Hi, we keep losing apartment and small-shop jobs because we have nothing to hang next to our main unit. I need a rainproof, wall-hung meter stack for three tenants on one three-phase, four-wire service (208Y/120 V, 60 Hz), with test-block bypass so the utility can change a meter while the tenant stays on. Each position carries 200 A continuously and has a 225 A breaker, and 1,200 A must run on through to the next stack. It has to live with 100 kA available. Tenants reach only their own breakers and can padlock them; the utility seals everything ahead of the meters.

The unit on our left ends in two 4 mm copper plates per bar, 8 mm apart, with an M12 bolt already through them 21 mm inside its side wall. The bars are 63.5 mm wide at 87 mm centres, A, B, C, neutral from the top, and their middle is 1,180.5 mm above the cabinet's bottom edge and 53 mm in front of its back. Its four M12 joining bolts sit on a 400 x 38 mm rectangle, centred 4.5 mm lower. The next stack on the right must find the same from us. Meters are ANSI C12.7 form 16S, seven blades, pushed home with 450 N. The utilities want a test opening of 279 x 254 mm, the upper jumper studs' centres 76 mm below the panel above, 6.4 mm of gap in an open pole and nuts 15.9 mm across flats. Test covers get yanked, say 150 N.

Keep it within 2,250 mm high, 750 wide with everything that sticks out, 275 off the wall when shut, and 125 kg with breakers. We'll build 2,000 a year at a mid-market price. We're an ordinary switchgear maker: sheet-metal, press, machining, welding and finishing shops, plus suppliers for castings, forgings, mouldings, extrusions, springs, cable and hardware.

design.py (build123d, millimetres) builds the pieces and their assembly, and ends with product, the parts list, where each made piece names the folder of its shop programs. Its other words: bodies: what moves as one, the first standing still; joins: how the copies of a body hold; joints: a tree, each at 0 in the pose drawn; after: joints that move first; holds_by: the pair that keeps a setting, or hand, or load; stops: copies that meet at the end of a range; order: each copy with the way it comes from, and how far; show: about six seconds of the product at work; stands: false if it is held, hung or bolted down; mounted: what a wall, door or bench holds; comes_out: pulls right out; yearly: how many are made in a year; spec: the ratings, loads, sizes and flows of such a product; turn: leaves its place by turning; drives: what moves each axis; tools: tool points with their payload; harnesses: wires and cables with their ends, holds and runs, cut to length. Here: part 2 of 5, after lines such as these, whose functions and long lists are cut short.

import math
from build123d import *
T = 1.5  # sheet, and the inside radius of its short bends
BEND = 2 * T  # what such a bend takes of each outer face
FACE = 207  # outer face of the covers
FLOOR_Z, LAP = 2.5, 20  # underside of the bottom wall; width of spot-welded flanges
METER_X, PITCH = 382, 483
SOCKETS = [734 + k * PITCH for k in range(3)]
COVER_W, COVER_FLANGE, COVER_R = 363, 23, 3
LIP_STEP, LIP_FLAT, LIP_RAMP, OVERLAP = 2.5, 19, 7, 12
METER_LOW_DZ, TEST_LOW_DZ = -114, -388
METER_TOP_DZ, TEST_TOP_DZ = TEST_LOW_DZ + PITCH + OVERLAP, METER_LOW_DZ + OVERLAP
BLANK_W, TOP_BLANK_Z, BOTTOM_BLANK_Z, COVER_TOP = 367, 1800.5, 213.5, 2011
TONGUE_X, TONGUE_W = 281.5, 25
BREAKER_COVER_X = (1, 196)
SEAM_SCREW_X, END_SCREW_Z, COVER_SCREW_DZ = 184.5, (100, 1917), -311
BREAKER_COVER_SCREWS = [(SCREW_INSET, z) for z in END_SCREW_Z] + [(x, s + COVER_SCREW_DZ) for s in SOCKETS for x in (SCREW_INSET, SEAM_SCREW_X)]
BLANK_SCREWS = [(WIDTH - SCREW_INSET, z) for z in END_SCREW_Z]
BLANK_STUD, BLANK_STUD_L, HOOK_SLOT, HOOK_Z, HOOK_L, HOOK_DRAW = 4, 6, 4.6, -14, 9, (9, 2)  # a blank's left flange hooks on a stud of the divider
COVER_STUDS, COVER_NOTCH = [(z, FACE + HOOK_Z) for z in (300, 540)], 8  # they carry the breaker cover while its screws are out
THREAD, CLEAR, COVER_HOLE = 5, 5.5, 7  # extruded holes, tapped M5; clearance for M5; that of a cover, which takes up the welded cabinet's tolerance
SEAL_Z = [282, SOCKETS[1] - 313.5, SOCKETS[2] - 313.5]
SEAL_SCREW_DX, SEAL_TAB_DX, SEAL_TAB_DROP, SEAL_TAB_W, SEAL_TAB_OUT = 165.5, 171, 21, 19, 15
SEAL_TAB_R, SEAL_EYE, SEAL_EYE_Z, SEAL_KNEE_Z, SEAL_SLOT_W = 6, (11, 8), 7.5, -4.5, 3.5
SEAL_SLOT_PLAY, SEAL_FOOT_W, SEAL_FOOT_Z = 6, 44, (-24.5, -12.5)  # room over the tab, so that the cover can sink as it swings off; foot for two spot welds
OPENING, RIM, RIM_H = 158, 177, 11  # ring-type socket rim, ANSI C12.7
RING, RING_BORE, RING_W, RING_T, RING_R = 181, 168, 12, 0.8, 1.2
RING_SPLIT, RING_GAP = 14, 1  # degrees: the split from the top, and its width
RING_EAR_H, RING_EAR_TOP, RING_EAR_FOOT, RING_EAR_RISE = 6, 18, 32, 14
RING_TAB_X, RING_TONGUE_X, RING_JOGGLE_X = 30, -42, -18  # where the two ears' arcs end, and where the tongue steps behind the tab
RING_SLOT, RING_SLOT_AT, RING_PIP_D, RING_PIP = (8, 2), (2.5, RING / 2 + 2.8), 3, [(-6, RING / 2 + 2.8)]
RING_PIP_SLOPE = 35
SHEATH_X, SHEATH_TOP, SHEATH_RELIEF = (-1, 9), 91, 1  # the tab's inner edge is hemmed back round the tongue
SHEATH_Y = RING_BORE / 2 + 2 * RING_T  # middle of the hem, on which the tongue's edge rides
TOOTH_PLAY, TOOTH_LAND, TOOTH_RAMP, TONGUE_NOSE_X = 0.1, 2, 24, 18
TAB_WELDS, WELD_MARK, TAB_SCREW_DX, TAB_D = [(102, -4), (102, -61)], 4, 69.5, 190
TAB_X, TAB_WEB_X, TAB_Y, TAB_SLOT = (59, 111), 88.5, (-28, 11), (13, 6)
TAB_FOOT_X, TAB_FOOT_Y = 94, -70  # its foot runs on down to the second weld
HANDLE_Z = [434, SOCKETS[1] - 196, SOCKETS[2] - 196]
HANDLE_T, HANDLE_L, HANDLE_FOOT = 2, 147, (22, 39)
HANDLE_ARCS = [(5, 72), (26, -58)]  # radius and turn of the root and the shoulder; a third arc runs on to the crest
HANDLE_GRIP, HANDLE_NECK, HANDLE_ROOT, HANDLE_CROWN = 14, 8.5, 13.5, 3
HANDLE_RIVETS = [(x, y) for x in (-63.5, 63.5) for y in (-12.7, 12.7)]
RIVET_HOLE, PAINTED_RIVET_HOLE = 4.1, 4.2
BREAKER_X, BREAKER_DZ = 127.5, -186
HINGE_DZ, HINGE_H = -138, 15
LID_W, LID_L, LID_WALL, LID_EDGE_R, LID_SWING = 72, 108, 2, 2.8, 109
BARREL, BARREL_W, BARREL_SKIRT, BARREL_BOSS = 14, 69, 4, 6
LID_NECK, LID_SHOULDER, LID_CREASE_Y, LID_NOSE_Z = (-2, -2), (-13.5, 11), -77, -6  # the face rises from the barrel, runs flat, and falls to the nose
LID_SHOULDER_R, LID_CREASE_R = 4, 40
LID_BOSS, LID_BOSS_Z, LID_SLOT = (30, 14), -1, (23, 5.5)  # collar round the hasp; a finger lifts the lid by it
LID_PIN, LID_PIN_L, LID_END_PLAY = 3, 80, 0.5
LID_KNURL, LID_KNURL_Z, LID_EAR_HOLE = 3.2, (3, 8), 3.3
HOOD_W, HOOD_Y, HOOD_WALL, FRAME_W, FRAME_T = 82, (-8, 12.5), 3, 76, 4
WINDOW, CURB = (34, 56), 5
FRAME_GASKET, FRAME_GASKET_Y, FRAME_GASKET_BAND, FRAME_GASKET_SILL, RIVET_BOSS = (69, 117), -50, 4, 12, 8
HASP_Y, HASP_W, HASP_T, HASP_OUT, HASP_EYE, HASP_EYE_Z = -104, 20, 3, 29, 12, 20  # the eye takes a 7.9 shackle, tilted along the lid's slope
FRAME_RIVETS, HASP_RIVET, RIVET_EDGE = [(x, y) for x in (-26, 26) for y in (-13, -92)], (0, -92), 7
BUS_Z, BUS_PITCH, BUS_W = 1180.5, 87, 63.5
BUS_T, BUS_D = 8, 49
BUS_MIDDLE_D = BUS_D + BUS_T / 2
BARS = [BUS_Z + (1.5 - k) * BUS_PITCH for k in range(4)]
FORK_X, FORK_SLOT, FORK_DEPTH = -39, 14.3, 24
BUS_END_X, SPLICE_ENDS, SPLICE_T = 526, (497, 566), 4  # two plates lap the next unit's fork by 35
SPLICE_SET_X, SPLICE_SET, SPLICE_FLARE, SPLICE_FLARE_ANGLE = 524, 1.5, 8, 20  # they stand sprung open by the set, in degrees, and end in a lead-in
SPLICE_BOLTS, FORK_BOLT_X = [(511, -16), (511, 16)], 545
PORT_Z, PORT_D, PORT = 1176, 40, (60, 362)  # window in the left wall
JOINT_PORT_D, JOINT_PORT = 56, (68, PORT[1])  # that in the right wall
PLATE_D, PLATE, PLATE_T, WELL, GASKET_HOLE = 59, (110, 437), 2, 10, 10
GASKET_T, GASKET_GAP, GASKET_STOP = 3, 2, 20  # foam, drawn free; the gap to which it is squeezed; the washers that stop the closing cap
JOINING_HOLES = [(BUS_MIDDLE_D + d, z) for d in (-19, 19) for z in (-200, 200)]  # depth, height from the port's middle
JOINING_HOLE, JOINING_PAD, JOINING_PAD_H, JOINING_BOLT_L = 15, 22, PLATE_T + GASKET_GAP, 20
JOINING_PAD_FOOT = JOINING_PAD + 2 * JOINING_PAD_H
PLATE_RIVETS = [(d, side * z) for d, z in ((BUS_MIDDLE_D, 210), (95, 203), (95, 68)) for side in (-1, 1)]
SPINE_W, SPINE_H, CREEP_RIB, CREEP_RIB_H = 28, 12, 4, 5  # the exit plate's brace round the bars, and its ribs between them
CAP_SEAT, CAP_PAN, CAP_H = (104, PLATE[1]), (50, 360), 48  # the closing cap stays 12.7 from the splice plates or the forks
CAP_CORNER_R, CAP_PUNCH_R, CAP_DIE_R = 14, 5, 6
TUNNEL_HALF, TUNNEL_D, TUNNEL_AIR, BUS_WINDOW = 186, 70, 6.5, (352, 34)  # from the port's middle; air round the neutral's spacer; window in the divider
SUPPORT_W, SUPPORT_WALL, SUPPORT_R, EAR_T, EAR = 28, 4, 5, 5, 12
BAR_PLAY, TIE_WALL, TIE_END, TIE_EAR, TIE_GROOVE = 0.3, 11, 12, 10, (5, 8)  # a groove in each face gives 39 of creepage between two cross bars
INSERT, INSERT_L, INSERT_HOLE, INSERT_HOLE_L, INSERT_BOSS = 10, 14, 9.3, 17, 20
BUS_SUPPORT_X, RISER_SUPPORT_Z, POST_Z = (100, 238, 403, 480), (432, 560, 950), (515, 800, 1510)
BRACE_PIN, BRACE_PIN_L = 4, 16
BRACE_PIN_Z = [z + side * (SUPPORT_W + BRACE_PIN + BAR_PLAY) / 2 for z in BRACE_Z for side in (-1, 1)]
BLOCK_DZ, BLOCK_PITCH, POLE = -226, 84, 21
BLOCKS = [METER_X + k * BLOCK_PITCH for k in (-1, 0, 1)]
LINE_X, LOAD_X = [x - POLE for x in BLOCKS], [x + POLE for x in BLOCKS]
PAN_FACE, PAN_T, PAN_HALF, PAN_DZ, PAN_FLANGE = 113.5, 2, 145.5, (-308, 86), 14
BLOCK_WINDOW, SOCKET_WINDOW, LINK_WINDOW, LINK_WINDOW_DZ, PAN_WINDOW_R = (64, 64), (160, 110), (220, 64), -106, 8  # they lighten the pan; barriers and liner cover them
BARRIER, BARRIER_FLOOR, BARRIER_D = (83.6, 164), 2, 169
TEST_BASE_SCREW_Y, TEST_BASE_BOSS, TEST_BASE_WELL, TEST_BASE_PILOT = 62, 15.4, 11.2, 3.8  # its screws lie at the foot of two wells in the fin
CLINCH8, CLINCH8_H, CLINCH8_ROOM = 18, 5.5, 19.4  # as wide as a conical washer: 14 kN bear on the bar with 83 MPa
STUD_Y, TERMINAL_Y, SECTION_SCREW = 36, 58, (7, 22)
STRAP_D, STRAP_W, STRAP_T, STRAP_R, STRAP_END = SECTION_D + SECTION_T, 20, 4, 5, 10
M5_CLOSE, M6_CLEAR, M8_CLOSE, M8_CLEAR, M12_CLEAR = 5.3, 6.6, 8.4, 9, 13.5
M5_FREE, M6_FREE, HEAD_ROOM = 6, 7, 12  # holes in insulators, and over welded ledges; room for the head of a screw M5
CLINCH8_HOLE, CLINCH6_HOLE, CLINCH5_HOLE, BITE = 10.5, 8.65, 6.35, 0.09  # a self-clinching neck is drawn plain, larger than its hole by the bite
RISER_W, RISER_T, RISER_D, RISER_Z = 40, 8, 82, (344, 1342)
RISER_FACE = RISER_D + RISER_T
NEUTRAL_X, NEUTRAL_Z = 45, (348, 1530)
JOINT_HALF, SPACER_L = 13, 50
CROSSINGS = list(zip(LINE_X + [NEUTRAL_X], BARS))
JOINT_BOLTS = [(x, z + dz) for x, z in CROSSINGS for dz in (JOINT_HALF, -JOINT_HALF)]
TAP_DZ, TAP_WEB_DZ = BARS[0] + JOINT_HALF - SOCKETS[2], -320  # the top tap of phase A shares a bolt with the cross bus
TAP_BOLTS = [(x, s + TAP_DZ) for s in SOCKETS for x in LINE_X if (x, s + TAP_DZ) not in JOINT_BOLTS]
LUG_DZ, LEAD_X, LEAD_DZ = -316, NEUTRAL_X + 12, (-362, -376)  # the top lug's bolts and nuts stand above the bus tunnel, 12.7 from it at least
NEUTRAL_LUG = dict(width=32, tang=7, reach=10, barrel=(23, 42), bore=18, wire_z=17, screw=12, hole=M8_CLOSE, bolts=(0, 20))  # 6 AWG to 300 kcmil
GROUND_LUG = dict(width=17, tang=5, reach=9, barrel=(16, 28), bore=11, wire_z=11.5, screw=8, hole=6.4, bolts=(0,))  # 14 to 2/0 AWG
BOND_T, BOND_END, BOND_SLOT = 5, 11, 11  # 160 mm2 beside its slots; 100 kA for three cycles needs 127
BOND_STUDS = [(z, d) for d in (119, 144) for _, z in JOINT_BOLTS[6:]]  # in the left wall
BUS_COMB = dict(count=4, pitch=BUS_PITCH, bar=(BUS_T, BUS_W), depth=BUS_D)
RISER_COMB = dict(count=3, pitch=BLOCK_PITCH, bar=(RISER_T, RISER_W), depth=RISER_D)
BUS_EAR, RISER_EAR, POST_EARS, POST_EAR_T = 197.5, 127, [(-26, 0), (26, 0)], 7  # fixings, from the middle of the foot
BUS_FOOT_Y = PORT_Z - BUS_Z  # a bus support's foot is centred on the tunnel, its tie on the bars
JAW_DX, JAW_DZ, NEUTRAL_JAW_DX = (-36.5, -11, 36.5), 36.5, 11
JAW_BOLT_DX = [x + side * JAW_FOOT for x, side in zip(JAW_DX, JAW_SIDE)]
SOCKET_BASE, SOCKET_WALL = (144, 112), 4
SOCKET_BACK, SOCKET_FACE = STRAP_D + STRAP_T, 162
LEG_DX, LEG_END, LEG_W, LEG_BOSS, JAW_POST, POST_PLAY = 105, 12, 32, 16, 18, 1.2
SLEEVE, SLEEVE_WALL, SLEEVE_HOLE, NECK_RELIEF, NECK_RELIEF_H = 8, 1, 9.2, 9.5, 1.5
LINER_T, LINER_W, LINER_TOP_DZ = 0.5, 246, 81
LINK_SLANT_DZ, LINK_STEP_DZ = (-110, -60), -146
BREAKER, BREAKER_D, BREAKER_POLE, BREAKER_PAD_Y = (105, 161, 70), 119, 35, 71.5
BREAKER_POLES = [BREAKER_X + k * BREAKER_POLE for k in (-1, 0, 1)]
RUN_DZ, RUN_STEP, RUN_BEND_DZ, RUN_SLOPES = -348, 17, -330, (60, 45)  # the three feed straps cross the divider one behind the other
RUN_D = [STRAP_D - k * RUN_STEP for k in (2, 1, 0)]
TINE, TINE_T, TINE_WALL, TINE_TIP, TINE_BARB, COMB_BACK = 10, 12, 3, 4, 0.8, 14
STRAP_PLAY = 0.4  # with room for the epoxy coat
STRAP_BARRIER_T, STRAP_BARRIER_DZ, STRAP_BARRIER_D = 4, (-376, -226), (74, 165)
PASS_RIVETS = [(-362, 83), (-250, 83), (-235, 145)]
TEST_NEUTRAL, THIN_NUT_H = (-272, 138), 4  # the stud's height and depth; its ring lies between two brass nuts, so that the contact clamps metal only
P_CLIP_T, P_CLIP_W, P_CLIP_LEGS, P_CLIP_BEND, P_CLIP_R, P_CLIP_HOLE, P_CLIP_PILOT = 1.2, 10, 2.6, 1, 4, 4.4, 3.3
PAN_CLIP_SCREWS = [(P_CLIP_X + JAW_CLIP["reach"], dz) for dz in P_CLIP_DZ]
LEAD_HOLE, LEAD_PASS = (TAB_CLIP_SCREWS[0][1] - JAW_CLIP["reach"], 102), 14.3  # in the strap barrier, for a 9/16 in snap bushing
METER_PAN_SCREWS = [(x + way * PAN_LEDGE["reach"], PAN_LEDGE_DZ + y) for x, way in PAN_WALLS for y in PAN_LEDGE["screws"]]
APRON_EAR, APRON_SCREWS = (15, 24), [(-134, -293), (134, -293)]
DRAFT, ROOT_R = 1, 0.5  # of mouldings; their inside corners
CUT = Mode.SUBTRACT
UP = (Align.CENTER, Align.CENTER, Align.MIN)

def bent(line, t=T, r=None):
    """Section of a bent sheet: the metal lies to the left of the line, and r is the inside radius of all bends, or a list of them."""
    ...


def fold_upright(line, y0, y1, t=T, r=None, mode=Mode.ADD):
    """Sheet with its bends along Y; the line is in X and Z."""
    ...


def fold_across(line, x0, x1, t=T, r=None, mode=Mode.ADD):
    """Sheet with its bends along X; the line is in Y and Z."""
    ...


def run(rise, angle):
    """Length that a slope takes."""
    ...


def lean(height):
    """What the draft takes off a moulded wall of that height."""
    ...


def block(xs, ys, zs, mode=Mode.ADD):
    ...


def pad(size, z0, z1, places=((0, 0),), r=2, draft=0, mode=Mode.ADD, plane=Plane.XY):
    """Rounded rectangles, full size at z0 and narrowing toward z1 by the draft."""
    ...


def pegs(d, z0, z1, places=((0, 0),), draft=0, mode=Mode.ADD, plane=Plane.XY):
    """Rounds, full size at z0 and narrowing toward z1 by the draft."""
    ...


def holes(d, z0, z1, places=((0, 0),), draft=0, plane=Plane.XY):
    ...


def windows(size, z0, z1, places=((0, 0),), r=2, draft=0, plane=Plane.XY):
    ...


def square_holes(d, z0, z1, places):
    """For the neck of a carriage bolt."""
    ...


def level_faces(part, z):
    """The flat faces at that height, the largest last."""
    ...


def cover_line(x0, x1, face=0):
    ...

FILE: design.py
def make_breaker_cover():
    with BuildPart() as cover:
        fold_upright(cover_line(*BREAKER_COVER_X), 0, COVER_TOP, r=COVER_R)
        holes(COVER_HOLE, -T, 0, BREAKER_COVER_SCREWS)
        windows(WINDOW, -T, 0, [(BREAKER_X, s + BREAKER_DZ) for s in SOCKETS])
        windows((HASP_W + 1, 2 * HASP_T + 1), -T, 0, [(BREAKER_X, s + HINGE_DZ + HASP_Y + HASP_T / 2) for s in SOCKETS], r=0.5)
        holes(PAINTED_RIVET_HOLE, -T, 0, [(BREAKER_X + x, s + HINGE_DZ + y) for s in SOCKETS for x, y in FRAME_RIVETS + [HASP_RIVET]])
        # The upper edges of two notches in the right flange rest on studs
        notches = [(z + (HOOK_SLOT - COVER_NOTCH) / 2, -COVER_FLANGE) for z, _ in COVER_STUDS]
        windows((COVER_NOTCH, 2 * (COVER_FLANGE + HOOK_Z) + COVER_NOTCH), BREAKER_COVER_X[1] - T, BREAKER_COVER_X[1], notches, plane=Plane.YZ)
    return cover.part


BLANK_LINE = cover_line(METER_X - BLANK_W / 2, METER_X + BLANK_W / 2)


def hook_slot(y, draw):
    """Bayonet slot in the left flange: as the blank is pushed up, its stud draws it in so far."""
    with BuildSketch(Plane.YZ.offset(METER_X - BLANK_W / 2)) as slot:
        with BuildLine():
            Polyline((y, HOOK_Z), (y + HOOK_L, HOOK_Z - draw), (y + HOOK_L, -2 * COVER_FLANGE))
            offset(amount=HOOK_SLOT / 2)
        make_face()
    extrude(slot.sketch, amount=T, dir=(1, 0, 0), mode=CUT)


def make_top_blank():
    with BuildPart() as cover:
        fold_upright(BLANK_LINE, TOP_BLANK_Z, COVER_TOP, r=COVER_R)
        holes(COVER_HOLE, -T, 0, BLANK_SCREWS[1:])
        hook_slot(END_SCREW_Z[1], HOOK_DRAW[1])
    return cover.part


def make_bottom_blank():
    with BuildPart() as cover:
        fold_upright(BLANK_LINE, 0, BOTTOM_BLANK_Z, r=COVER_R)
        holes(COVER_HOLE, -T, 0, BLANK_SCREWS[:1])
        hook_slot(END_SCREW_Z[0], HOOK_DRAW[0])
        windows((TONGUE_W + 2, 3.5), -T, 0, [(TONGUE_X, FLOOR_Z + T)], r=0.5)
    return cover.part


def lipped_pan(low, top):
    """Flanged cover whose lower edge steps out, front and sides, over the cover below."""
    stations = [(low, LIP_STEP), (low + LIP_FLAT, LIP_STEP), (low + LIP_FLAT + LIP_RAMP, 0), (top, 0)]
    with BuildPart() as pan:
        loft([Plane.XZ.offset(-y) * bent(cover_line(-COVER_W / 2 - step, COVER_W / 2 + step, step), r=COVER_R) for y, step in stations], ruled=True)
    return pan.part


def collared_pan(*end):
    """The meter cover's pan with its drawn collar; end is the line in which the collar's section ends."""
    with BuildPart() as pan:
        add(lipped_pan(METER_LOW_DZ, METER_TOP_DZ))
        holes(RIM - 4, -T, 0)
        revolve(Plane.XZ * bent([*end, (OPENING / 2, -T), (RIM / 2 - 1, -T)], r=COVER_R), Axis.Z)
    return pan.part


def make_meter_cover(end=((RIM / 2, RIM_H), (OPENING / 2, RIM_H))):
    """Origin at the socket's centre. The collar's end is curled out into the rim that the meter seats on."""
    with BuildPart() as cover:
        add(collared_pan(*end))
        holes(WELD_MARK, -0.2, 0, [(side * x, y) for side in (-1, 1) for x, y in TAB_WELDS])  # electrode marks of the tabs' spot welds
    return cover.part


def test_cover_holes(k):
    s = SOCKETS[k]
    holes(PAINTED_RIVET_HOLE, -T, 0, [(x, HANDLE_Z[k] - s + y) for x, y in HANDLE_RIVETS])
    holes(CLEAR + 1, -T, 0, [(side * SEAL_SCREW_DX, SEAL_Z[k] - s) for side in (-1, 1)])
    windows((SEAL_SLOT_W, SEAL_TAB_W + SEAL_SLOT_PLAY), -T, 0, [(side * SEAL_TAB_DX, SEAL_Z[k] - s - SEAL_TAB_DROP + SEAL_SLOT_PLAY / 2 - 0.5) for side in (-1, 1)], r=1)


def make_test_cover():
    """Origin at the centre of the socket above it."""
    with BuildPart() as cover:
        add(lipped_pan(TEST_LOW_DZ, TEST_TOP_DZ))
        test_cover_holes(1)
    return cover.part


def make_long_test_cover():
    with BuildPart() as cover:
        fold_upright(cover_line(-COVER_W / 2, COVER_W / 2), BOTTOM_BLANK_Z + 1 - SOCKETS[0], TEST_TOP_DZ, r=COVER_R)
        test_cover_holes(0)
    return cover.part


def make_right_cover_tab():
    """Welded behind the meter cover, and screwed to the socket's bracket. Origin at the socket's centre."""
    seat = TAB_D - FACE
    with BuildPart() as tab:
        fold_upright([(TAB_X[0], seat), (TAB_WEB_X, seat), (TAB_WEB_X, -2 * T), (TAB_X[1], -2 * T)], TAB_FOOT_Y, TAB_Y[1])
        block((TAB_X[0], TAB_FOOT_X), (TAB_FOOT_Y, TAB_Y[0]), (seat, 0), CUT)
        fillet(tab.edges().filter_by(Axis.Z).group_by(Axis.X)[0], 2)
        windows(TAB_SLOT, seat, 0, [(TAB_SCREW_DX + 1, 0)], r=2.9)
    return tab.part


def make_left_cover_tab():
    right = make_right_cover_tab()
    with BuildPart() as tab:
        mirror(right, about=Plane.YZ)
    return tab.part


RING_LINE = [(RING_BORE / 2, 0), (RING / 2, 0), (RING / 2, RING_W), (RING_BORE / 2, RING_W)]


def make_sealing_ring():
    """Split channel hoop that takes the cover's rim and the meter's flange; the split is at +Y."""
    with BuildPart() as ring:
        revolve(Rot(0, 0, 90 + RING_GAP / 2) * (Plane.XZ * bent(RING_LINE, RING_T, RING_R)), Axis.Z, 360 - RING_GAP)
    return ring.part


def ring_ear(x0, x1):
    """Outline of a ring's ear with its seal slot, on an arc that runs along the ring's lip from x0 to x1."""
    top = RING / 2 + RING_EAR_H
    with BuildSketch() as ear:
        Circle(RING / 2 - 1)
        with Locations((x0, 0)):
            Rectangle(x1 - x0, top, align=Align.MIN, mode=Mode.INTERSECT)
        Polygon((-RING_EAR_FOOT / 2, top - RING_EAR_RISE), (RING_EAR_FOOT / 2, top - RING_EAR_RISE), (RING_EAR_TOP / 2, top), (-RING_EAR_TOP / 2, top), align=None)
        fillet(ear.vertices().group_by(Axis.Y)[-1], 3)
        Circle(RING_BORE / 2, mode=CUT)
        with Locations(RING_SLOT_AT):
            SlotOverall(*RING_SLOT, mode=CUT)
    return ear.sketch


def make_ring_tab():
    """Its hem is a sheath, open outward, that keeps the tongue against it."""
    (x0, x1), height = SHEATH_X, SHEATH_TOP - RING_BORE / 2
    with BuildPart() as tab:
        extrude(ring_ear(-RING_EAR_FOOT / 2, RING_TAB_X), amount=RING_T, dir=(0, 0, -1))
        block((x0 - SHEATH_RELIEF, x1 + SHEATH_RELIEF), (0, SHEATH_Y + RING_T / 2), (-RING_T, 0), CUT)
        with BuildSketch(Plane.YZ.offset(x0)):
            with Locations((SHEATH_TOP, -2 * RING_T)):
                SlotOverall(2 * height, 4 * RING_T)
                SlotOverall(2 * (height - RING_T), 2 * RING_T, mode=CUT)
                Rectangle(RING, RING, align=(Align.MIN, Align.CENTER), mode=CUT)
        extrude(amount=x1 - x0)
        holes(RING_PIP_D + 0.2, -RING_T, 0, RING_PIP)
    return tab.part


def make_ring_tongue():
    """Reaches over the split into the tab's sheath. Its nose rides up over the hem, and the hoop's spring drops its square tooth behind it; pip and seal slots then line up.
    It opens only when its end of the ring is lifted 2 outward, with 5 N."""
    tooth_x = SHEATH_X[1] + TOOTH_PLAY
    crest = Vector(tooth_x + TOOTH_LAND, math.sqrt((RING_BORE / 2) ** 2 - (tooth_x + TOOTH_LAND) ** 2))
    with BuildPart() as tongue:
        extrude(ring_ear(RING_TONGUE_X, TONGUE_NOSE_X), amount=2 * RING_T, dir=(0, 0, -1))
        block((SHEATH_X[0] - SHEATH_RELIEF, tooth_x), (0, SHEATH_Y), (-2 * RING_T, 0), CUT)
        with Locations(Pos(crest) * Rot(0, 0, TOOTH_RAMP)):
            Box(RING_EAR_FOOT, RING_EAR_FOOT, RING_W, align=(Align.CENTER, Align.MAX, Align.CENTER), mode=CUT)
        fold_upright([(RING / 2, -RING_T), (RING_JOGGLE_X, -RING_T), (RING_JOGGLE_X - run(RING_T, 15), 0), (-RING / 2, 0)], 0, RING, RING_T, mode=Mode.INTERSECT)
        pegs(RING_PIP_D, -RING_T, -RING_T / 2, RING_PIP, draft=90 - RING_PIP_SLOPE)
        holes(RING_PIP_D, -2 * RING_T, -1.5 * RING_T, RING_PIP, draft=90 - RING_PIP_SLOPE)
    return tongue.part


def handle_stations(count=25):
    """Plane, width and crown from the left foot to the crest: flat and wide at the root, narrow at the neck, full at the grip."""
    with BuildLine() as path:
        start, heading = Vector(HANDLE_FOOT[0] - HANDLE_L / 2, HANDLE_T / 2), 0
        for radius, turn in HANDLE_ARCS + [(None, -sum(turn for _, turn in HANDLE_ARCS))]:
            radius = radius or start.X / math.sin(math.radians(turn))
            end = start + Vector(2 * radius * math.sin(math.radians(abs(turn) / 2)), 0).rotate(Axis.Z, heading + turn / 2)
            RadiusArc(start, end, -math.copysign(radius, turn))
            start, heading = end, heading + turn
    bow, neck, stations = Plane.XZ * path.wire(), 0.2, []
    for k in range(count):
        s = k / (count - 1)
        if s < neck:
            width = HANDLE_NECK + (HANDLE_ROOT - HANDLE_NECK) * (1 - s / neck) ** 2
        else:
            width = HANDLE_NECK + (HANDLE_GRIP - HANDLE_NECK) * math.sin((s - neck) / (1 - neck) * math.pi / 2) ** 1.5
        stations.append((Plane(bow @ s, x_dir=(0, 1, 0), z_dir=bow % s), width, HANDLE_CROWN * s * (2 - s)))
    return stations


def crowned_section(plane, width, crown):
    with BuildSketch() as section:
        with BuildLine():
            arcs = [Bezier((-width / 2, h - crown), (0, h + crown), (width / 2, h - crown)) for h in (HANDLE_T / 2, -HANDLE_T / 2)]
            for end in (0, 1):
                Line(arcs[0] @ end, arcs[1] @ end)
        make_face()
    return plane * section.face()


def make_handle():
    foot_x = (HANDLE_L - HANDLE_FOOT[0]) / 2
    with BuildPart() as handle:
        loft([crowned_section(*station) for station in handle_stations()])
        pad(HANDLE_FOOT, 0, HANDLE_T, [(-foot_x, 0)], r=2.5)
        mirror(about=Plane.YZ)
        holes(RIVET_HOLE, 0, HANDLE_T, HANDLE_RIVETS)
    return handle.part


# ================================================================ Breaker lids: origin in the middle of the hinge

FRAME_TOP = FRAME_T - HINGE_H  # the face on which the shut lid lies
LID_RIM = [(LID_SHOULDER[0], FRAME_TOP), (BARREL / 2 - LID_WALL - 0.5, -BARREL_SKIRT), (BARREL, -BARREL_SKIRT)]  # it rises behind the barrel, to swing clear

def lid_form(inset=0):
    """The lid's outer form, or its hollow so far inside that: face, barrel and the hasp's collar, each drafted toward the front."""
    back, edge_r, radius = -HINGE_H - LID_WALL, LID_EDGE_R - inset, BARREL / 2 - inset
    with BuildSketch(Plane.YZ) as face_side:
        with BuildLine():
            rim = FilletPolyline((LID_NECK[0] + lean(LID_NECK[1] - back), back), LID_NECK, LID_SHOULDER, (LID_CREASE_Y, LID_SHOULDER[1]), (-LID_L, LID_NOSE_Z),
                                 (-LID_L - lean(LID_NOSE_Z - back), back), radius=[LID_SHOULDER_R, LID_SHOULDER_R, LID_CREASE_R, LID_SHOULDER_R])
            Line(rim @ 1, rim @ 0)
        make_face()
        if inset:
            offset(amount=-inset)
    with BuildSketch(Plane.YZ) as barrel_side:
        with BuildLine():
            crown = CenterArc((0, 0), radius, DRAFT, 180 - 2 * DRAFT)
            Polyline(crown @ 1, (-radius - lean(HINGE_H), -HINGE_H), (radius + lean(HINGE_H), -HINGE_H), crown @ 0)
        make_face()
    with BuildPart() as form:
        for side, width in ((face_side, LID_W), (barrel_side, BARREL_W)):
            with BuildPart() as part:
                extrude(side.sketch, amount=LID_W, both=True)
                pad((width - 2 * inset, 3 * LID_L), back, HINGE_H, draft=DRAFT, mode=Mode.INTERSECT)
                fillet([e for e in part.edges() if abs(e.center().X) > width / 3 and e.center().Z > back + 1], edge_r)
        with BuildPart() as boss:
            pad([size - 2 * inset for size in LID_BOSS], -HINGE_H, LID_BOSS_Z - inset, [(0, HASP_Y)], r=edge_r + ROOT_R, draft=DRAFT)
            fillet(boss.edges().group_by(Axis.Z)[-1], ROOT_R)
    return form.part


def behind_lid(half_width, mode=Mode.ADD):
    """All that lies behind the lid's rim."""
    with BuildSketch(Plane.YZ) as side:
        Polygon((-2 * LID_L, FRAME_TOP), (-2 * LID_L, -2 * HINGE_H), (LID_L, -2 * HINGE_H), (LID_L, -BARREL_SKIRT), *reversed(LID_RIM), align=None)
    extrude(side.sketch, amount=half_width, both=True, mode=mode)


def make_lid():
    outside, hollow = lid_form(), lid_form(LID_WALL)
    with BuildPart() as lid:
        add(outside)
        for side in (-1, 1):
            pegs(BARREL_BOSS, side * (BARREL_W / 2 - 1), side * (HOOD_W / 2 - HOOD_WALL - LID_END_PLAY), draft=DRAFT, plane=Plane.YZ)
        add(hollow, mode=CUT)
        behind_lid(LID_W, CUT)
        windows(LID_SLOT, LID_BOSS_Z, LID_BOSS_Z - LID_WALL, [(0, HASP_Y)], r=ROOT_R, draft=DRAFT)
        holes(LID_PIN, -HOOD_W, HOOD_W, plane=Plane.YZ)
    return lid.part


def make_lid_frame():
    window, hood_l = [(0, BREAKER_DZ - HINGE_DZ)], HOOD_Y[1] - HOOD_Y[0]
    with BuildPart() as frame:
        # Hood, with an ear at each side
        pad((HOOD_W, hood_l), -HINGE_H, BARREL / 2, [(0, sum(HOOD_Y) / 2)], r=2.5, draft=DRAFT)
        with BuildPart(mode=CUT) as room:
            pad((HOOD_W - 2 * HOOD_WALL, 2 * hood_l), BARREL / 2, FRAME_TOP, [(0, HOOD_Y[0] - HOOD_WALL)], r=1.5, draft=DRAFT / 2)
            fillet(room.edges().group_by(Axis.Z)[0], LID_WALL / 2)
        holes(LID_EAR_HOLE, -HOOD_W, HOOD_W, plane=Plane.YZ)
        pad((FRAME_W, LID_L + 2), -HINGE_H, FRAME_TOP, [(0, -LID_L / 2)], draft=DRAFT)
        # Curb that keeps water from the toggle's window
        pad([size + 2 * LID_WALL for size in WINDOW], FRAME_TOP, FRAME_TOP + CURB, window, r=4, draft=DRAFT)
        fillet(level_faces(frame, FRAME_TOP)[-1].inner_wires().edges(), LID_WALL / 2)
        # Recess of the gasket, open at its lower end; its rim and a boss round each rivet are the stops
        windows((FRAME_GASKET[0] + 1, FRAME_GASKET[1] + 1 + 2 * CURB), -HINGE_H, GASKET_GAP - HINGE_H, [(0, FRAME_GASKET_Y - CURB)], draft=DRAFT)
        windows((HOOD_W - 2 * HOOD_WALL, hood_l - 2 * HOOD_WALL), -HINGE_H, GASKET_GAP - HINGE_H, [(0, sum(HOOD_Y) / 2)], draft=DRAFT)
        pegs(RIVET_BOSS, GASKET_GAP - HINGE_H, -HINGE_H, FRAME_RIVETS + [HASP_RIVET], draft=DRAFT)
        windows(WINDOW, -HINGE_H, FRAME_TOP + CURB, window, draft=DRAFT)
        windows((HASP_W + 1, HASP_T + 1), -HINGE_H, FRAME_TOP, [(0, HASP_Y)], r=0.5)
        holes(RIVET_HOLE, -HINGE_H, FRAME_TOP, FRAME_RIVETS + [HASP_RIVET])
    return frame.part


def make_frame_gasket():
    """Runs round the window and the rivets; its sill closes round the hasp's blade."""
    (width, length), band = FRAME_GASKET, FRAME_GASKET_BAND
    with BuildPart() as gasket:
        pad(FRAME_GASKET, 0, GASKET_T, [(0, FRAME_GASKET_Y)])
        windows((width - 2 * band, length - band - FRAME_GASKET_SILL), 0, GASKET_T, [(0, FRAME_GASKET_Y + (FRAME_GASKET_SILL - band) / 2)], r=1)
        windows((HASP_W, HASP_T), 0, GASKET_T, [(0, HASP_Y)], r=0.5)
    return gasket.part


def make_hasp():
    """Riveted behind the cover; origin in the middle of its blade, on the cover's face."""
    rivet_y = HASP_RIVET[1] - HASP_Y
    with BuildPart() as hasp:
        fold_across([(-HASP_T / 2, HASP_OUT), (-HASP_T / 2, -T - HASP_T), (rivet_y + RIVET_EDGE, -T - HASP_T)], -HASP_W / 2, HASP_W / 2, HASP_T)
        fillet(hasp.edges().filter_by(Axis.Y).group_by(Axis.Z)[-1], HASP_W / 2 - 1)
        holes(HASP_EYE, -HASP_T, HASP_T, [(0, HASP_EYE_Z)], plane=Plane.XZ)
        holes(RIVET_HOLE, -T - HASP_T, 0, [(0, rivet_y)])
    return hasp.part


# ================================================================ Bus ports: X is the depth, Z points to the left

def make_exit_plate():
    """Shuts the left port; the spine behind its well braces the four bars."""
    well, bar_x = (PORT[0] - 1, PORT[1] - 1), BUS_MIDDLE_D
    with BuildPart() as plate:
        pad(PLATE, 0, PLATE_T, [(PLATE_D, 0)])
        pad(well, 0, -WELL, [(PORT_D, 0)], r=4, draft=DRAFT)
        pad((SPINE_W, well[1] - 1), -WELL, -WELL - SPINE_H, [(bar_x, 0)], r=4, draft=DRAFT)
        windows([size - 2 * PLATE_T for size in well], PLATE_T, PLATE_T - WELL, [(PORT_D, 0)], draft=DRAFT)
        fillet(level_faces(plate, PLATE_T - WELL)[-1].edges() + level_faces(plate, 0)[-1].inner_wires().edges(), ROOT_R)
        windows((BUS_T + 3 * BAR_PLAY, BUS_W + 3 * BAR_PLAY), PLATE_T - WELL, -WELL - SPINE_H, [(bar_x, z - PORT_Z) for z in BARS], r=0.6, draft=DRAFT)
        for z in BARS[1:]:
            y = z + BUS_PITCH / 2 - PORT_Z
            pad((well[0] - PLATE_T, CREEP_RIB), PLATE_T / 2 - WELL, PLATE_T - WELL + CREEP_RIB_H, [(PORT_D, y)], r=0.5, draft=DRAFT)
            pad((well[0] - PLATE_T / 2, CREEP_RIB), -WELL, -WELL - SPINE_H - CREEP_RIB_H, [(PORT_D, y)], r=1, draft=DRAFT)
        holes(RIVET_HOLE, 0, PLATE_T, PLATE_RIVETS)
        holes(JOINING_PAD_FOOT + 2 * BAR_PLAY, 0, PLATE_T, JOINING_HOLES)
    return plate.part


def port_gasket(size, depth, hole):
    pad(size, 0, GASKET_T, [(depth, 0)])
    holes(hole, 0, GASKET_T, JOINING_HOLES)


def make_gasket():
    """Stands free on the exit plate until the joining bolts draw the neighbouring unit onto the embosses."""
    with BuildPart() as gasket:
        port_gasket(PLATE, PLATE_D, JOINING_PAD + 2 * GASKET_GAP)
        windows((PORT[0] - 5, PORT[1] - 5), 0, GASKET_T, [(PORT_D, 0)])
        holes(GASKET_HOLE, 0, GASKET_T, PLATE_RIVETS)
    return gasket.part


def make_cap_gasket():
    with BuildPart() as gasket:
        port_gasket(CAP_SEAT, JOINT_PORT_D, GASKET_STOP + 1)
        windows([size + CAP_DIE_R for size in CAP_PAN], 0, GASKET_T, [(BUS_MIDDLE_D, 0)], r=CAP_CORNER_R + CAP_DIE_R / 2)
    return gasket.part


def cap_form(flange, grow):
    """What lies under the cap's inner face, or under a face so much further out."""
    with BuildPart() as form:
        pad(flange, -T, grow, [(JOINT_PORT_D, 0)])
        pad([size + 2 * grow for size in CAP_PAN], grow, CAP_H + grow, [(BUS_MIDDLE_D, 0)], r=CAP_CORNER_R + grow)
        fillet(form.edges().group_by(Axis.Z)[-1], CAP_PUNCH_R + grow)
        fillet(level_faces(form, grow)[-1].inner_wires().edges(), CAP_DIE_R + T - grow)
    return form.part


def cap_pan(flange):
    outside, inside = cap_form(flange, T), cap_form(flange, 0)
    with BuildPart() as pan:
        add(outside)
        add(inside, mode=CUT)
    return pan.part


def make_closing_cap():
    """Drawn pan that shuts the free end of the bus: the right port as drawn, or, turned end over end and bolted to the joining embosses, the forks. Its Z points to the right.
    A washer on each bolt is the gasket's stop, and a seal wire ties the heads in pairs."""
    pan = cap_pan(CAP_SEAT)
    with BuildPart() as cap:
        add(pan)
        holes(M12_CLEAR, 0, T, JOINING_HOLES)
    return cap.part


# ================================================================ Bus, risers and lugs

def make_cross_bar():
    """One bar serves all four ways: it has the holes of every riser."""
    with BuildPart() as bar:
        pad((BUS_END_X - FORK_X, BUS_W), 0, BUS_T, [((BUS_END_X + FORK_X) / 2, 0)], r=1)
        with BuildSketch():
            with Locations((FORK_X, 0)):
                SlotOverall(2 * FORK_DEPTH, FORK_SLOT)
        extrude(amount=BUS_T, mode=CUT)
        square_holes(10, 0, BUS_T, SPLICE_BOLTS)
        holes(CLINCH8_HOLE, 0, BUS_T, [(x, y) for x, _ in CROSSINGS for y in (-JOINT_HALF, JOINT_HALF)])
    return bar.part


def splice_lift(x):
    """How far a splice plate stands off the fork there, while the fork nut is slack."""
    return (x - SPLICE_SET_X) * math.tan(math.radians(SPLICE_SET))


def make_splice_plate():
    """One is bolted on each face of the bar's end. The next unit's fork slides in between them, and the fork nut draws them shut."""
    start, mouth = SPLICE_ENDS
    tip = Vector(mouth, splice_lift(mouth)) + Vector(SPLICE_FLARE, 0).rotate(Axis.Z, SPLICE_FLARE_ANGLE)
    with BuildPart() as plate:
        fold_upright([(start, 0), (SPLICE_SET_X, 0), (mouth, splice_lift(mouth)), tip], -BUS_W / 2, BUS_W / 2, SPLICE_T)
        square_holes(10, 0, BUS_T, SPLICE_BOLTS)
        square_holes(12, 0, BUS_T, [(FORK_BOLT_X, 0)])
    return plate.part


# Ties: X is the depth, and the bars run along Z; they are drafted both ways from Z = 0

def tie_block(depths, length, ys=(0,), width=SUPPORT_W, r=1):
    for way in (-1, 1):
        pad((depths[1] - depths[0], length), 0, way * width / 2, [(sum(depths) / 2, y) for y in ys], r, DRAFT / 2)


def tie_windows(size, places):
    for way in (-1, 1):
        windows([side + lean(SUPPORT_W / 2) for side in size], way * SUPPORT_W / 2, 0, places, r=0.9, draft=DRAFT / 2)


def row(count, pitch):
    return [(k - (count - 1) / 2) * pitch for k in range(count)]


def tie_half(count, pitch, bar, depth):
    return row(count, pitch)[-1] + bar[1] / 2 + BAR_PLAY + TIE_END


def tie(count, pitch, bar, depth, relief=0):
    """Closed round each bar; the relief is the room that something on the bars' backs needs."""
    wall = BAR_PLAY + TIE_WALL
    tie_block((depth - relief - wall, depth + bar[0] + wall), 2 * tie_half(count, pitch, bar, depth), r=3)
    tie_windows([side + 2 * BAR_PLAY for side in bar], [(depth + bar[0] / 2, y) for y in row(count, pitch)])


def tie_stand(height, half, ear, middle=0):
    """Foot, web and two end ribs under a tie."""
    tie_block((T, T + EAR_T), 2 * (ear + TIE_EAR), [middle])
    tie_block((BEND, height), 2 * half - SUPPORT_WALL, [middle], width=SUPPORT_WALL)
    tie_block((BEND, height + ROOT_R), SUPPORT_WALL, [middle + y for y in row(2, 2 * half - SUPPORT_WALL)])
    holes(M6_FREE, 0, 2 * EAR_T, [(middle - ear, 0), (middle + ear, 0)], draft=DRAFT, plane=Plane.YZ)


def make_bus_support():
    """The bars slide in with their clinch nuts on; its end ribs close the notches of the bus tunnel."""
    relief, (groove, groove_h) = CLINCH8_H + 1, TIE_GROOVE
    with BuildPart() as support:
        tie_stand(TUNNEL_D - BEND, TUNNEL_HALF, BUS_EAR, BUS_FOOT_Y)
        tie(**BUS_COMB, relief=relief)
        tie_windows((2 * relief, 2 * JOINT_HALF + CLINCH8_ROOM), [(BUS_D, y) for y in row(len(BARS), BUS_PITCH)])
        for way in (-1, 1):
            windows((TUNNEL_D, groove), way * SUPPORT_W / 2, way * (SUPPORT_W / 2 - groove_h), [(BUS_D, y) for y in row(len(BARS) - 1, BUS_PITCH)], r=1, draft=DRAFT)
    return support.part


def make_riser_support():
    with BuildPart() as support:
        tie_stand(RISER_D - TIE_WALL / 2, tie_half(**RISER_COMB) - SUPPORT_WALL, RISER_EAR)
        tie(**RISER_COMB)
        riser_tie_cores()
    return support.part


def make_riser_brace():
    with BuildPart() as brace:
        tie(**RISER_COMB)
        riser_tie_cores()
    return brace.part


def riser_tie_cores():
    tie_windows((RISER_T, BLOCK_PITCH - RISER_W - 2 * TIE_WALL), [(RISER_D + RISER_T / 2, y) for y in row(2, BLOCK_PITCH)])


def make_neutral_post():
    """Open below, with a cross wall for the threaded insert. Its ears stand across the bar, which a tenant's fault pushes sideways with 500 N a post: 16 MPa at the root."""
    height = RISER_D - T
    ceiling, hollow = height - SUPPORT_WALL, SUPPORT_W - 2 * SUPPORT_WALL
    with BuildPart() as post:
        pad((SUPPORT_W, SUPPORT_W), 0, height, r=SUPPORT_R, draft=DRAFT)
        pad((3 * EAR, 2 * EAR), 0, POST_EAR_T, [(x - math.copysign(EAR / 2, x), y) for x, y in POST_EARS], r=SUPPORT_R, draft=DRAFT)
        windows((hollow, hollow), 0, ceiling, r=2.5, draft=DRAFT)
        pad((SUPPORT_W - SUPPORT_WALL, INSERT_BOSS), ceiling, ceiling - INSERT_HOLE_L, r=1, draft=DRAFT)
        holes(M6_FREE, 0, POST_EAR_T, POST_EARS, draft=DRAFT)
        holes(INSERT_HOLE, height, height - INSERT_HOLE_L, draft=DRAFT / 2)
    return post.part


SPACER_H, SPACER_HOLES = RISER_D - BUS_D - BUS_T, [(0, -JOINT_HALF), (0, JOINT_HALF)]


def make_riser_spacer():
    with BuildPart() as spacer:
        Box(RISER_W, SPACER_L, SPACER_H, align=UP)
        holes(M8_CLEAR, 0, SPACER_H, SPACER_HOLES)
    return spacer.part


RISER_HOLE_Z = sorted({z for _, z in JOINT_BOLTS[:6] + TAP_BOLTS})


def make_riser():
    """One bar serves all three phases: it has the holes of every cross bar."""
    with BuildPart() as riser:
        block((-RISER_W / 2, RISER_W / 2), RISER_Z, (0, RISER_T))
        holes(CLINCH8_HOLE, 0, RISER_T, [(0, z) for z in RISER_HOLE_Z])
        holes(BRACE_PIN, 0, RISER_T, [(0, z) for z in BRACE_PIN_Z])
    return riser.part


NEUTRAL_BOLTS = [(NEUTRAL_X, s + LUG_DZ + y) for s in SOCKETS for y in NEUTRAL_LUG["bolts"]]
NEUTRAL_HOLE_Z = sorted(z for _, z in JOINT_BOLTS[6:] + NEUTRAL_BOLTS)
LEAD_SCREWS = [(LEAD_X - NEUTRAL_X, s + dz) for s in SOCKETS for dz in LEAD_DZ]


def make_neutral_bar():
    with BuildPart() as bar:
        block((-RISER_W / 2, RISER_W / 2), NEUTRAL_Z, (0, RISER_T))
        holes(CLINCH8_HOLE, 0, RISER_T, [(0, z) for z in NEUTRAL_HOLE_Z])
        holes(M6_CLEAR, 0, RISER_T, [(0, z) for z in POST_Z])
        holes(5, 0, RISER_T, LEAD_SCREWS)  # tapped M5
    return bar.part


def wire_lug(width, tang, reach, barrel, bore, wire_z, screw, hole, bolts):
    """Set-screw lug sawn from an extrusion; origin under its first bolt, the wire comes from -Y."""
    end = -reach - barrel[0]
    with BuildPart() as lug:
        with BuildSketch(Plane.YZ) as section:
            Polygon((bolts[-1] + reach, 0), (bolts[-1] + reach, tang), (-reach, tang), (-reach, barrel[1]), (end, barrel[1]), (end, 0), align=None)
            fillet(section.vertices(), 0.4)
        extrude(amount=width / 2, both=True)
        holes(hole, 0, tang, [(0, y) for y in bolts])
        holes(bore, reach, -end, [(0, wire_z)], plane=Plane.XZ)
        holes(screw, wire_z, barrel[1], [(0, end + barrel[0] / 2)])  # tapped
    return lug.part


def make_neutral_lug():
    return wire_lug(**NEUTRAL_LUG)


def make_ground_lug():
    return wire_lug(**GROUND_LUG)


def make_bond_strap():
    """Ties the left wall to the joint of the neutral cross bar, so that an earth fault's current runs along no span of the neutral bar.
    Where the main unit alone is to be bonded, the installer takes it off and tightens the joint again. Origin on the left wall, level with that joint."""
    with BuildPart() as strap:
        fold_upright([(T, BOND_STUDS[-1][1] + BOND_END), (T, RISER_FACE), (NEUTRAL_X + BOND_END, RISER_FACE)], -SPACER_L / 2, SPACER_L / 2, BOND_T)
        holes(M6_FREE, T, T + BOND_T, [(z - BARS[3], d) for z, d in BOND_STUDS], plane=Plane.YZ)
        windows((BOND_SLOT, M8_CLEAR), RISER_FACE, RISER_FACE + BOND_T, [(NEUTRAL_X, y) for _, y in SPACER_HOLES], r=4)
    return strap.part


# ================================================================ Straps: Y from the socket's centre, Z from the cabinet's back

LOWER_DZ, UPPER_DZ = BLOCK_DZ - TERMINAL_Y, BLOCK_DZ + TERMINAL_Y
PAD_DZ = BREAKER_DZ - BREAKER_PAD_Y


def make_riser_strap():
    """From a riser forward to the line pole of a test block."""
    with BuildPart() as tap:
        fold_across([(TAP_DZ - STRAP_END, RISER_FACE), (TAP_WEB_DZ, RISER_FACE), (TAP_WEB_DZ, STRAP_D), (LOWER_DZ + STRAP_END, STRAP_D)], -STRAP_W / 2, STRAP_W / 2, STRAP_T, STRAP_R)
        holes(M8_CLEAR, 0, FACE, [(0, TAP_DZ), (0, LOWER_DZ)])
    return tap.part


def link_outline(pole_x, jaw_x):
    """A link seen from the front: up from its pole, aslant, and up to its jaw."""
    edge = [(pole_x, UPPER_DZ - STRAP_END), (pole_x, LINK_SLANT_DZ[0]), (jaw_x, LINK_SLANT_DZ[1]), (jaw_x, JAW_DZ + STRAP_END)]
    shift = STRAP_W / 2 * math.tan(math.atan2(pole_x - jaw_x, LINK_SLANT_DZ[1] - LINK_SLANT_DZ[0]) / 2)
    return bent([(x + STRAP_W / 2, y + shift * (0 < k < 3)) for k, (x, y) in enumerate(edge)], STRAP_W, STRAP_R)


def make_line_link(phase):
    """Flat: it passes behind the socket base to the post of the upper jaw."""
    pole_x, jaw_x = LINE_X[phase] - METER_X, JAW_BOLT_DX[phase]
    with BuildPart() as link:
        extrude(Pos(0, 0, STRAP_D) * link_outline(pole_x, jaw_x), amount=STRAP_T, dir=(0, 0, 1))
        holes(M8_CLEAR, 0, FACE, [(pole_x, UPPER_DZ)])
        square_holes(6, 0, FACE, [(jaw_x, JAW_DZ)])
    return link.part


LOAD_LINK_LINE = [(UPPER_DZ - STRAP_END, STRAP_D), (LINK_STEP_DZ, STRAP_D), (LINK_STEP_DZ + run(SOCKET_FACE - STRAP_D, 45), SOCKET_FACE), (STRAP_END - JAW_DZ, SOCKET_FACE)]


def make_load_link(phase):
    """Steps forward over the line links, onto the face of the socket base."""
    pole_x, jaw_x = LOAD_X[phase] - METER_X, JAW_BOLT_DX[phase]
    with BuildPart() as link:
        extrude(link_outline(pole_x, jaw_x), amount=FACE, dir=(0, 0, 1))
        fold_across(LOAD_LINK_LINE, -PAN_HALF, PAN_HALF, STRAP_T, STRAP_R, Mode.INTERSECT)
        holes(M8_CLEAR, 0, FACE, [(pole_x, UPPER_DZ)])
        holes(M6_CLEAR, 0, FACE, [(jaw_x, -JAW_DZ)])
    return link.part


def make_feed_strap(phase):
    """A U from the load pole to the breaker. A and B step back, so that the three cross and the breaker reads A, B, C."""
    x0, x1 = BREAKER_POLES[phase] - STRAP_W / 2, LOAD_X[phase] + STRAP_W / 2
    low, top, depth = RUN_DZ - STRAP_W / 2, PAD_DZ + STRAP_END, RUN_D[phase]
    with BuildPart() as strap:
        with BuildSketch() as outline:
            Polygon((x0, low), (x1, low), (x1, LOWER_DZ + STRAP_END), (x1 - STRAP_W, LOWER_DZ + STRAP_END), (x1 - STRAP_W, low + STRAP_W),
                    (x0 + STRAP_W, low + STRAP_W), (x0 + STRAP_W, top), (x0, top), align=None)
            fillet(outline.vertices(), 2)
        extrude(amount=FACE)
        if depth == STRAP_D:
            block((x0, x1), (low, top), (depth, depth + STRAP_T), Mode.INTERSECT)
        else:
            slope = run(STRAP_D - depth, RUN_SLOPES[phase])
            fold_across([(low, depth), (RUN_BEND_DZ, depth), (RUN_BEND_DZ + slope, STRAP_D), (top, STRAP_D)], x0, x1, STRAP_T, STRAP_R, Mode.INTERSECT)
        holes(M8_CLEAR, 0, FACE, [(LOAD_X[phase], LOWER_DZ), (BREAKER_POLES[phase], PAD_DZ)])
    return strap.part


def make_strap_comb():
    """Snaps onto the feed straps from below; origin in the centre of the middle strap, X is the depth."""
    slot, half = STRAP_T + 2 * STRAP_PLAY, RUN_STEP + STRAP_T / 2 + TINE
    root, tip = -STRAP_W / 2 - STRAP_PLAY, STRAP_W / 2 + TINE_TIP
    barb_x, barb_y = RUN_STEP + slot / 2, STRAP_W / 2
    with BuildPart() as comb:
        pad((2 * half, tip - root + COMB_BACK), 0, TINE_T, [(0, (tip + root - COMB_BACK) / 2)], r=1.5, draft=DRAFT)
        windows((slot + 2 * lean(TINE_T), 2 * tip), TINE_T, 0, [(k * RUN_STEP, root + tip - lean(TINE_T)) for k in (-1, 0, 1)], r=0.4, draft=DRAFT)
        with BuildSketch():
            Polygon((barb_x + 1, barb_y), (barb_x + 1, tip - 0.5), (barb_x + 0.2, tip - 0.5), (barb_x - TINE_BARB, barb_y + 1), (barb_x - TINE_BARB, barb_y), align=None)
            mirror(about=Plane.YZ)
        extrude(amount=TINE_T - 1, taper=DRAFT)
        # Tines and back are cored to one wall; the tines are open at their tips
        with BuildPart(mode=CUT) as cores:
            for x, width in ((RUN_STEP / 2, RUN_STEP - slot), (half - TINE / 2, TINE)):
                pad((width - 2 * TINE_WALL, 2 * (tip - root)), TINE_T, TINE_WALL, [(side * x, tip) for side in (-1, 1)], r=1.5, draft=DRAFT)
            pad((2 * (half - TINE_WALL), COMB_BACK - 2 * TINE_WALL), TINE_T, TINE_WALL, [(0, root - COMB_BACK / 2)], r=1.5, draft=DRAFT)
            fillet(cores.edges().group_by(Axis.Z)[0], TINE_WALL / 3)
    return comb.part


def make_strap_barrier():
    """Comb that shuts the divider's window round the feed straps; X is the depth, Z points to the left."""
    (back, front), (low, top) = STRAP_BARRIER_D, STRAP_BARRIER_DZ
    slot_l = RUN_DZ + STRAP_W / 2 + STRAP_T / 2 - low
    with BuildPart() as barrier:
        pad((front - back, top - low), 0, STRAP_BARRIER_T, [((front + back) / 2, (top + low) / 2)])
        windows((STRAP_T + 1, 2 * slot_l), 0, STRAP_BARRIER_T, [(d + STRAP_T / 2, low) for d in RUN_D], r=2.3)
        holes(RIVET_HOLE, 0, STRAP_BARRIER_T, [(d, dz) for dz, d in PASS_RIVETS])
        holes(M8_CLOSE, 0, STRAP_BARRIER_T, [TEST_NEUTRAL[::-1]])
        holes(LEAD_PASS, 0, STRAP_BARRIER_T, [LEAD_HOLE[::-1]])
    return barrier.part


# ================================================================ Meter module

LEGS = [(-LEG_DX, 0), (LEG_DX, 0)]
TEST_BASE_SCREWS = [(0, -TEST_BASE_SCREW_Y), (0, TEST_BASE_SCREW_Y)]


def make_meter_pan():
    """Carries socket and test blocks; origin behind the socket's centre."""
    (low, top), corner = PAN_DZ, 3 * PAN_T
    with BuildPart() as pan:
        fold_upright([(-PAN_HALF, PAN_FLANGE), (-PAN_HALF, 0), (PAN_HALF, 0), (PAN_HALF, PAN_FLANGE)], low, top - corner, PAN_T)
        fold_across([(0, 0), (top, 0), (top, PAN_FLANGE)], corner - PAN_HALF, PAN_HALF - corner, PAN_T)
        holes(M5_FREE, 0, PAN_T, [(x - METER_X, dz) for x, dz in METER_PAN_SCREWS])
        holes(TEST_BASE_PILOT, 0, PAN_T, [(x - METER_X, BLOCK_DZ + y) for x in BLOCKS for _, y in TEST_BASE_SCREWS])
        holes(CLINCH5_HOLE, 0, PAN_T, LEGS)
        holes(P_CLIP_PILOT, 0, PAN_T, [(x - METER_X, dz) for x, dz in PAN_CLIP_SCREWS] + APRON_SCREWS)
        windows(BLOCK_WINDOW, 0, PAN_T, [(x - METER_X, BLOCK_DZ) for x in BLOCKS], r=PAN_WINDOW_R)
        windows(SOCKET_WINDOW, 0, PAN_T, r=PAN_WINDOW_R)
        windows(LINK_WINDOW, 0, PAN_T, [(0, LINK_WINDOW_DZ)], r=PAN_WINDOW_R)
    return pan.part


def make_pan_liner():
    low = BLOCK_DZ + BARRIER[1] / 2 + 0.5
    with BuildPart() as liner:
        pad((LINER_W, LINER_TOP_DZ - low), 0, LINER_T, [(0, (LINER_TOP_DZ + low) / 2)], r=3)
        holes(SLEEVE_HOLE, 0, LINER_T, LEGS)
    return liner.part

SOCKET_LEG, SOCKET_BRIDGE = SOCKET_BACK - PAN_FACE - LINER_T, (2 * (LEG_DX + LEG_END), LEG_W)
UNDER_SOCKET = [size + 2 * lean(SOCKET_LEG) for size in SOCKET_BASE]  # the line links pass here, between the legs
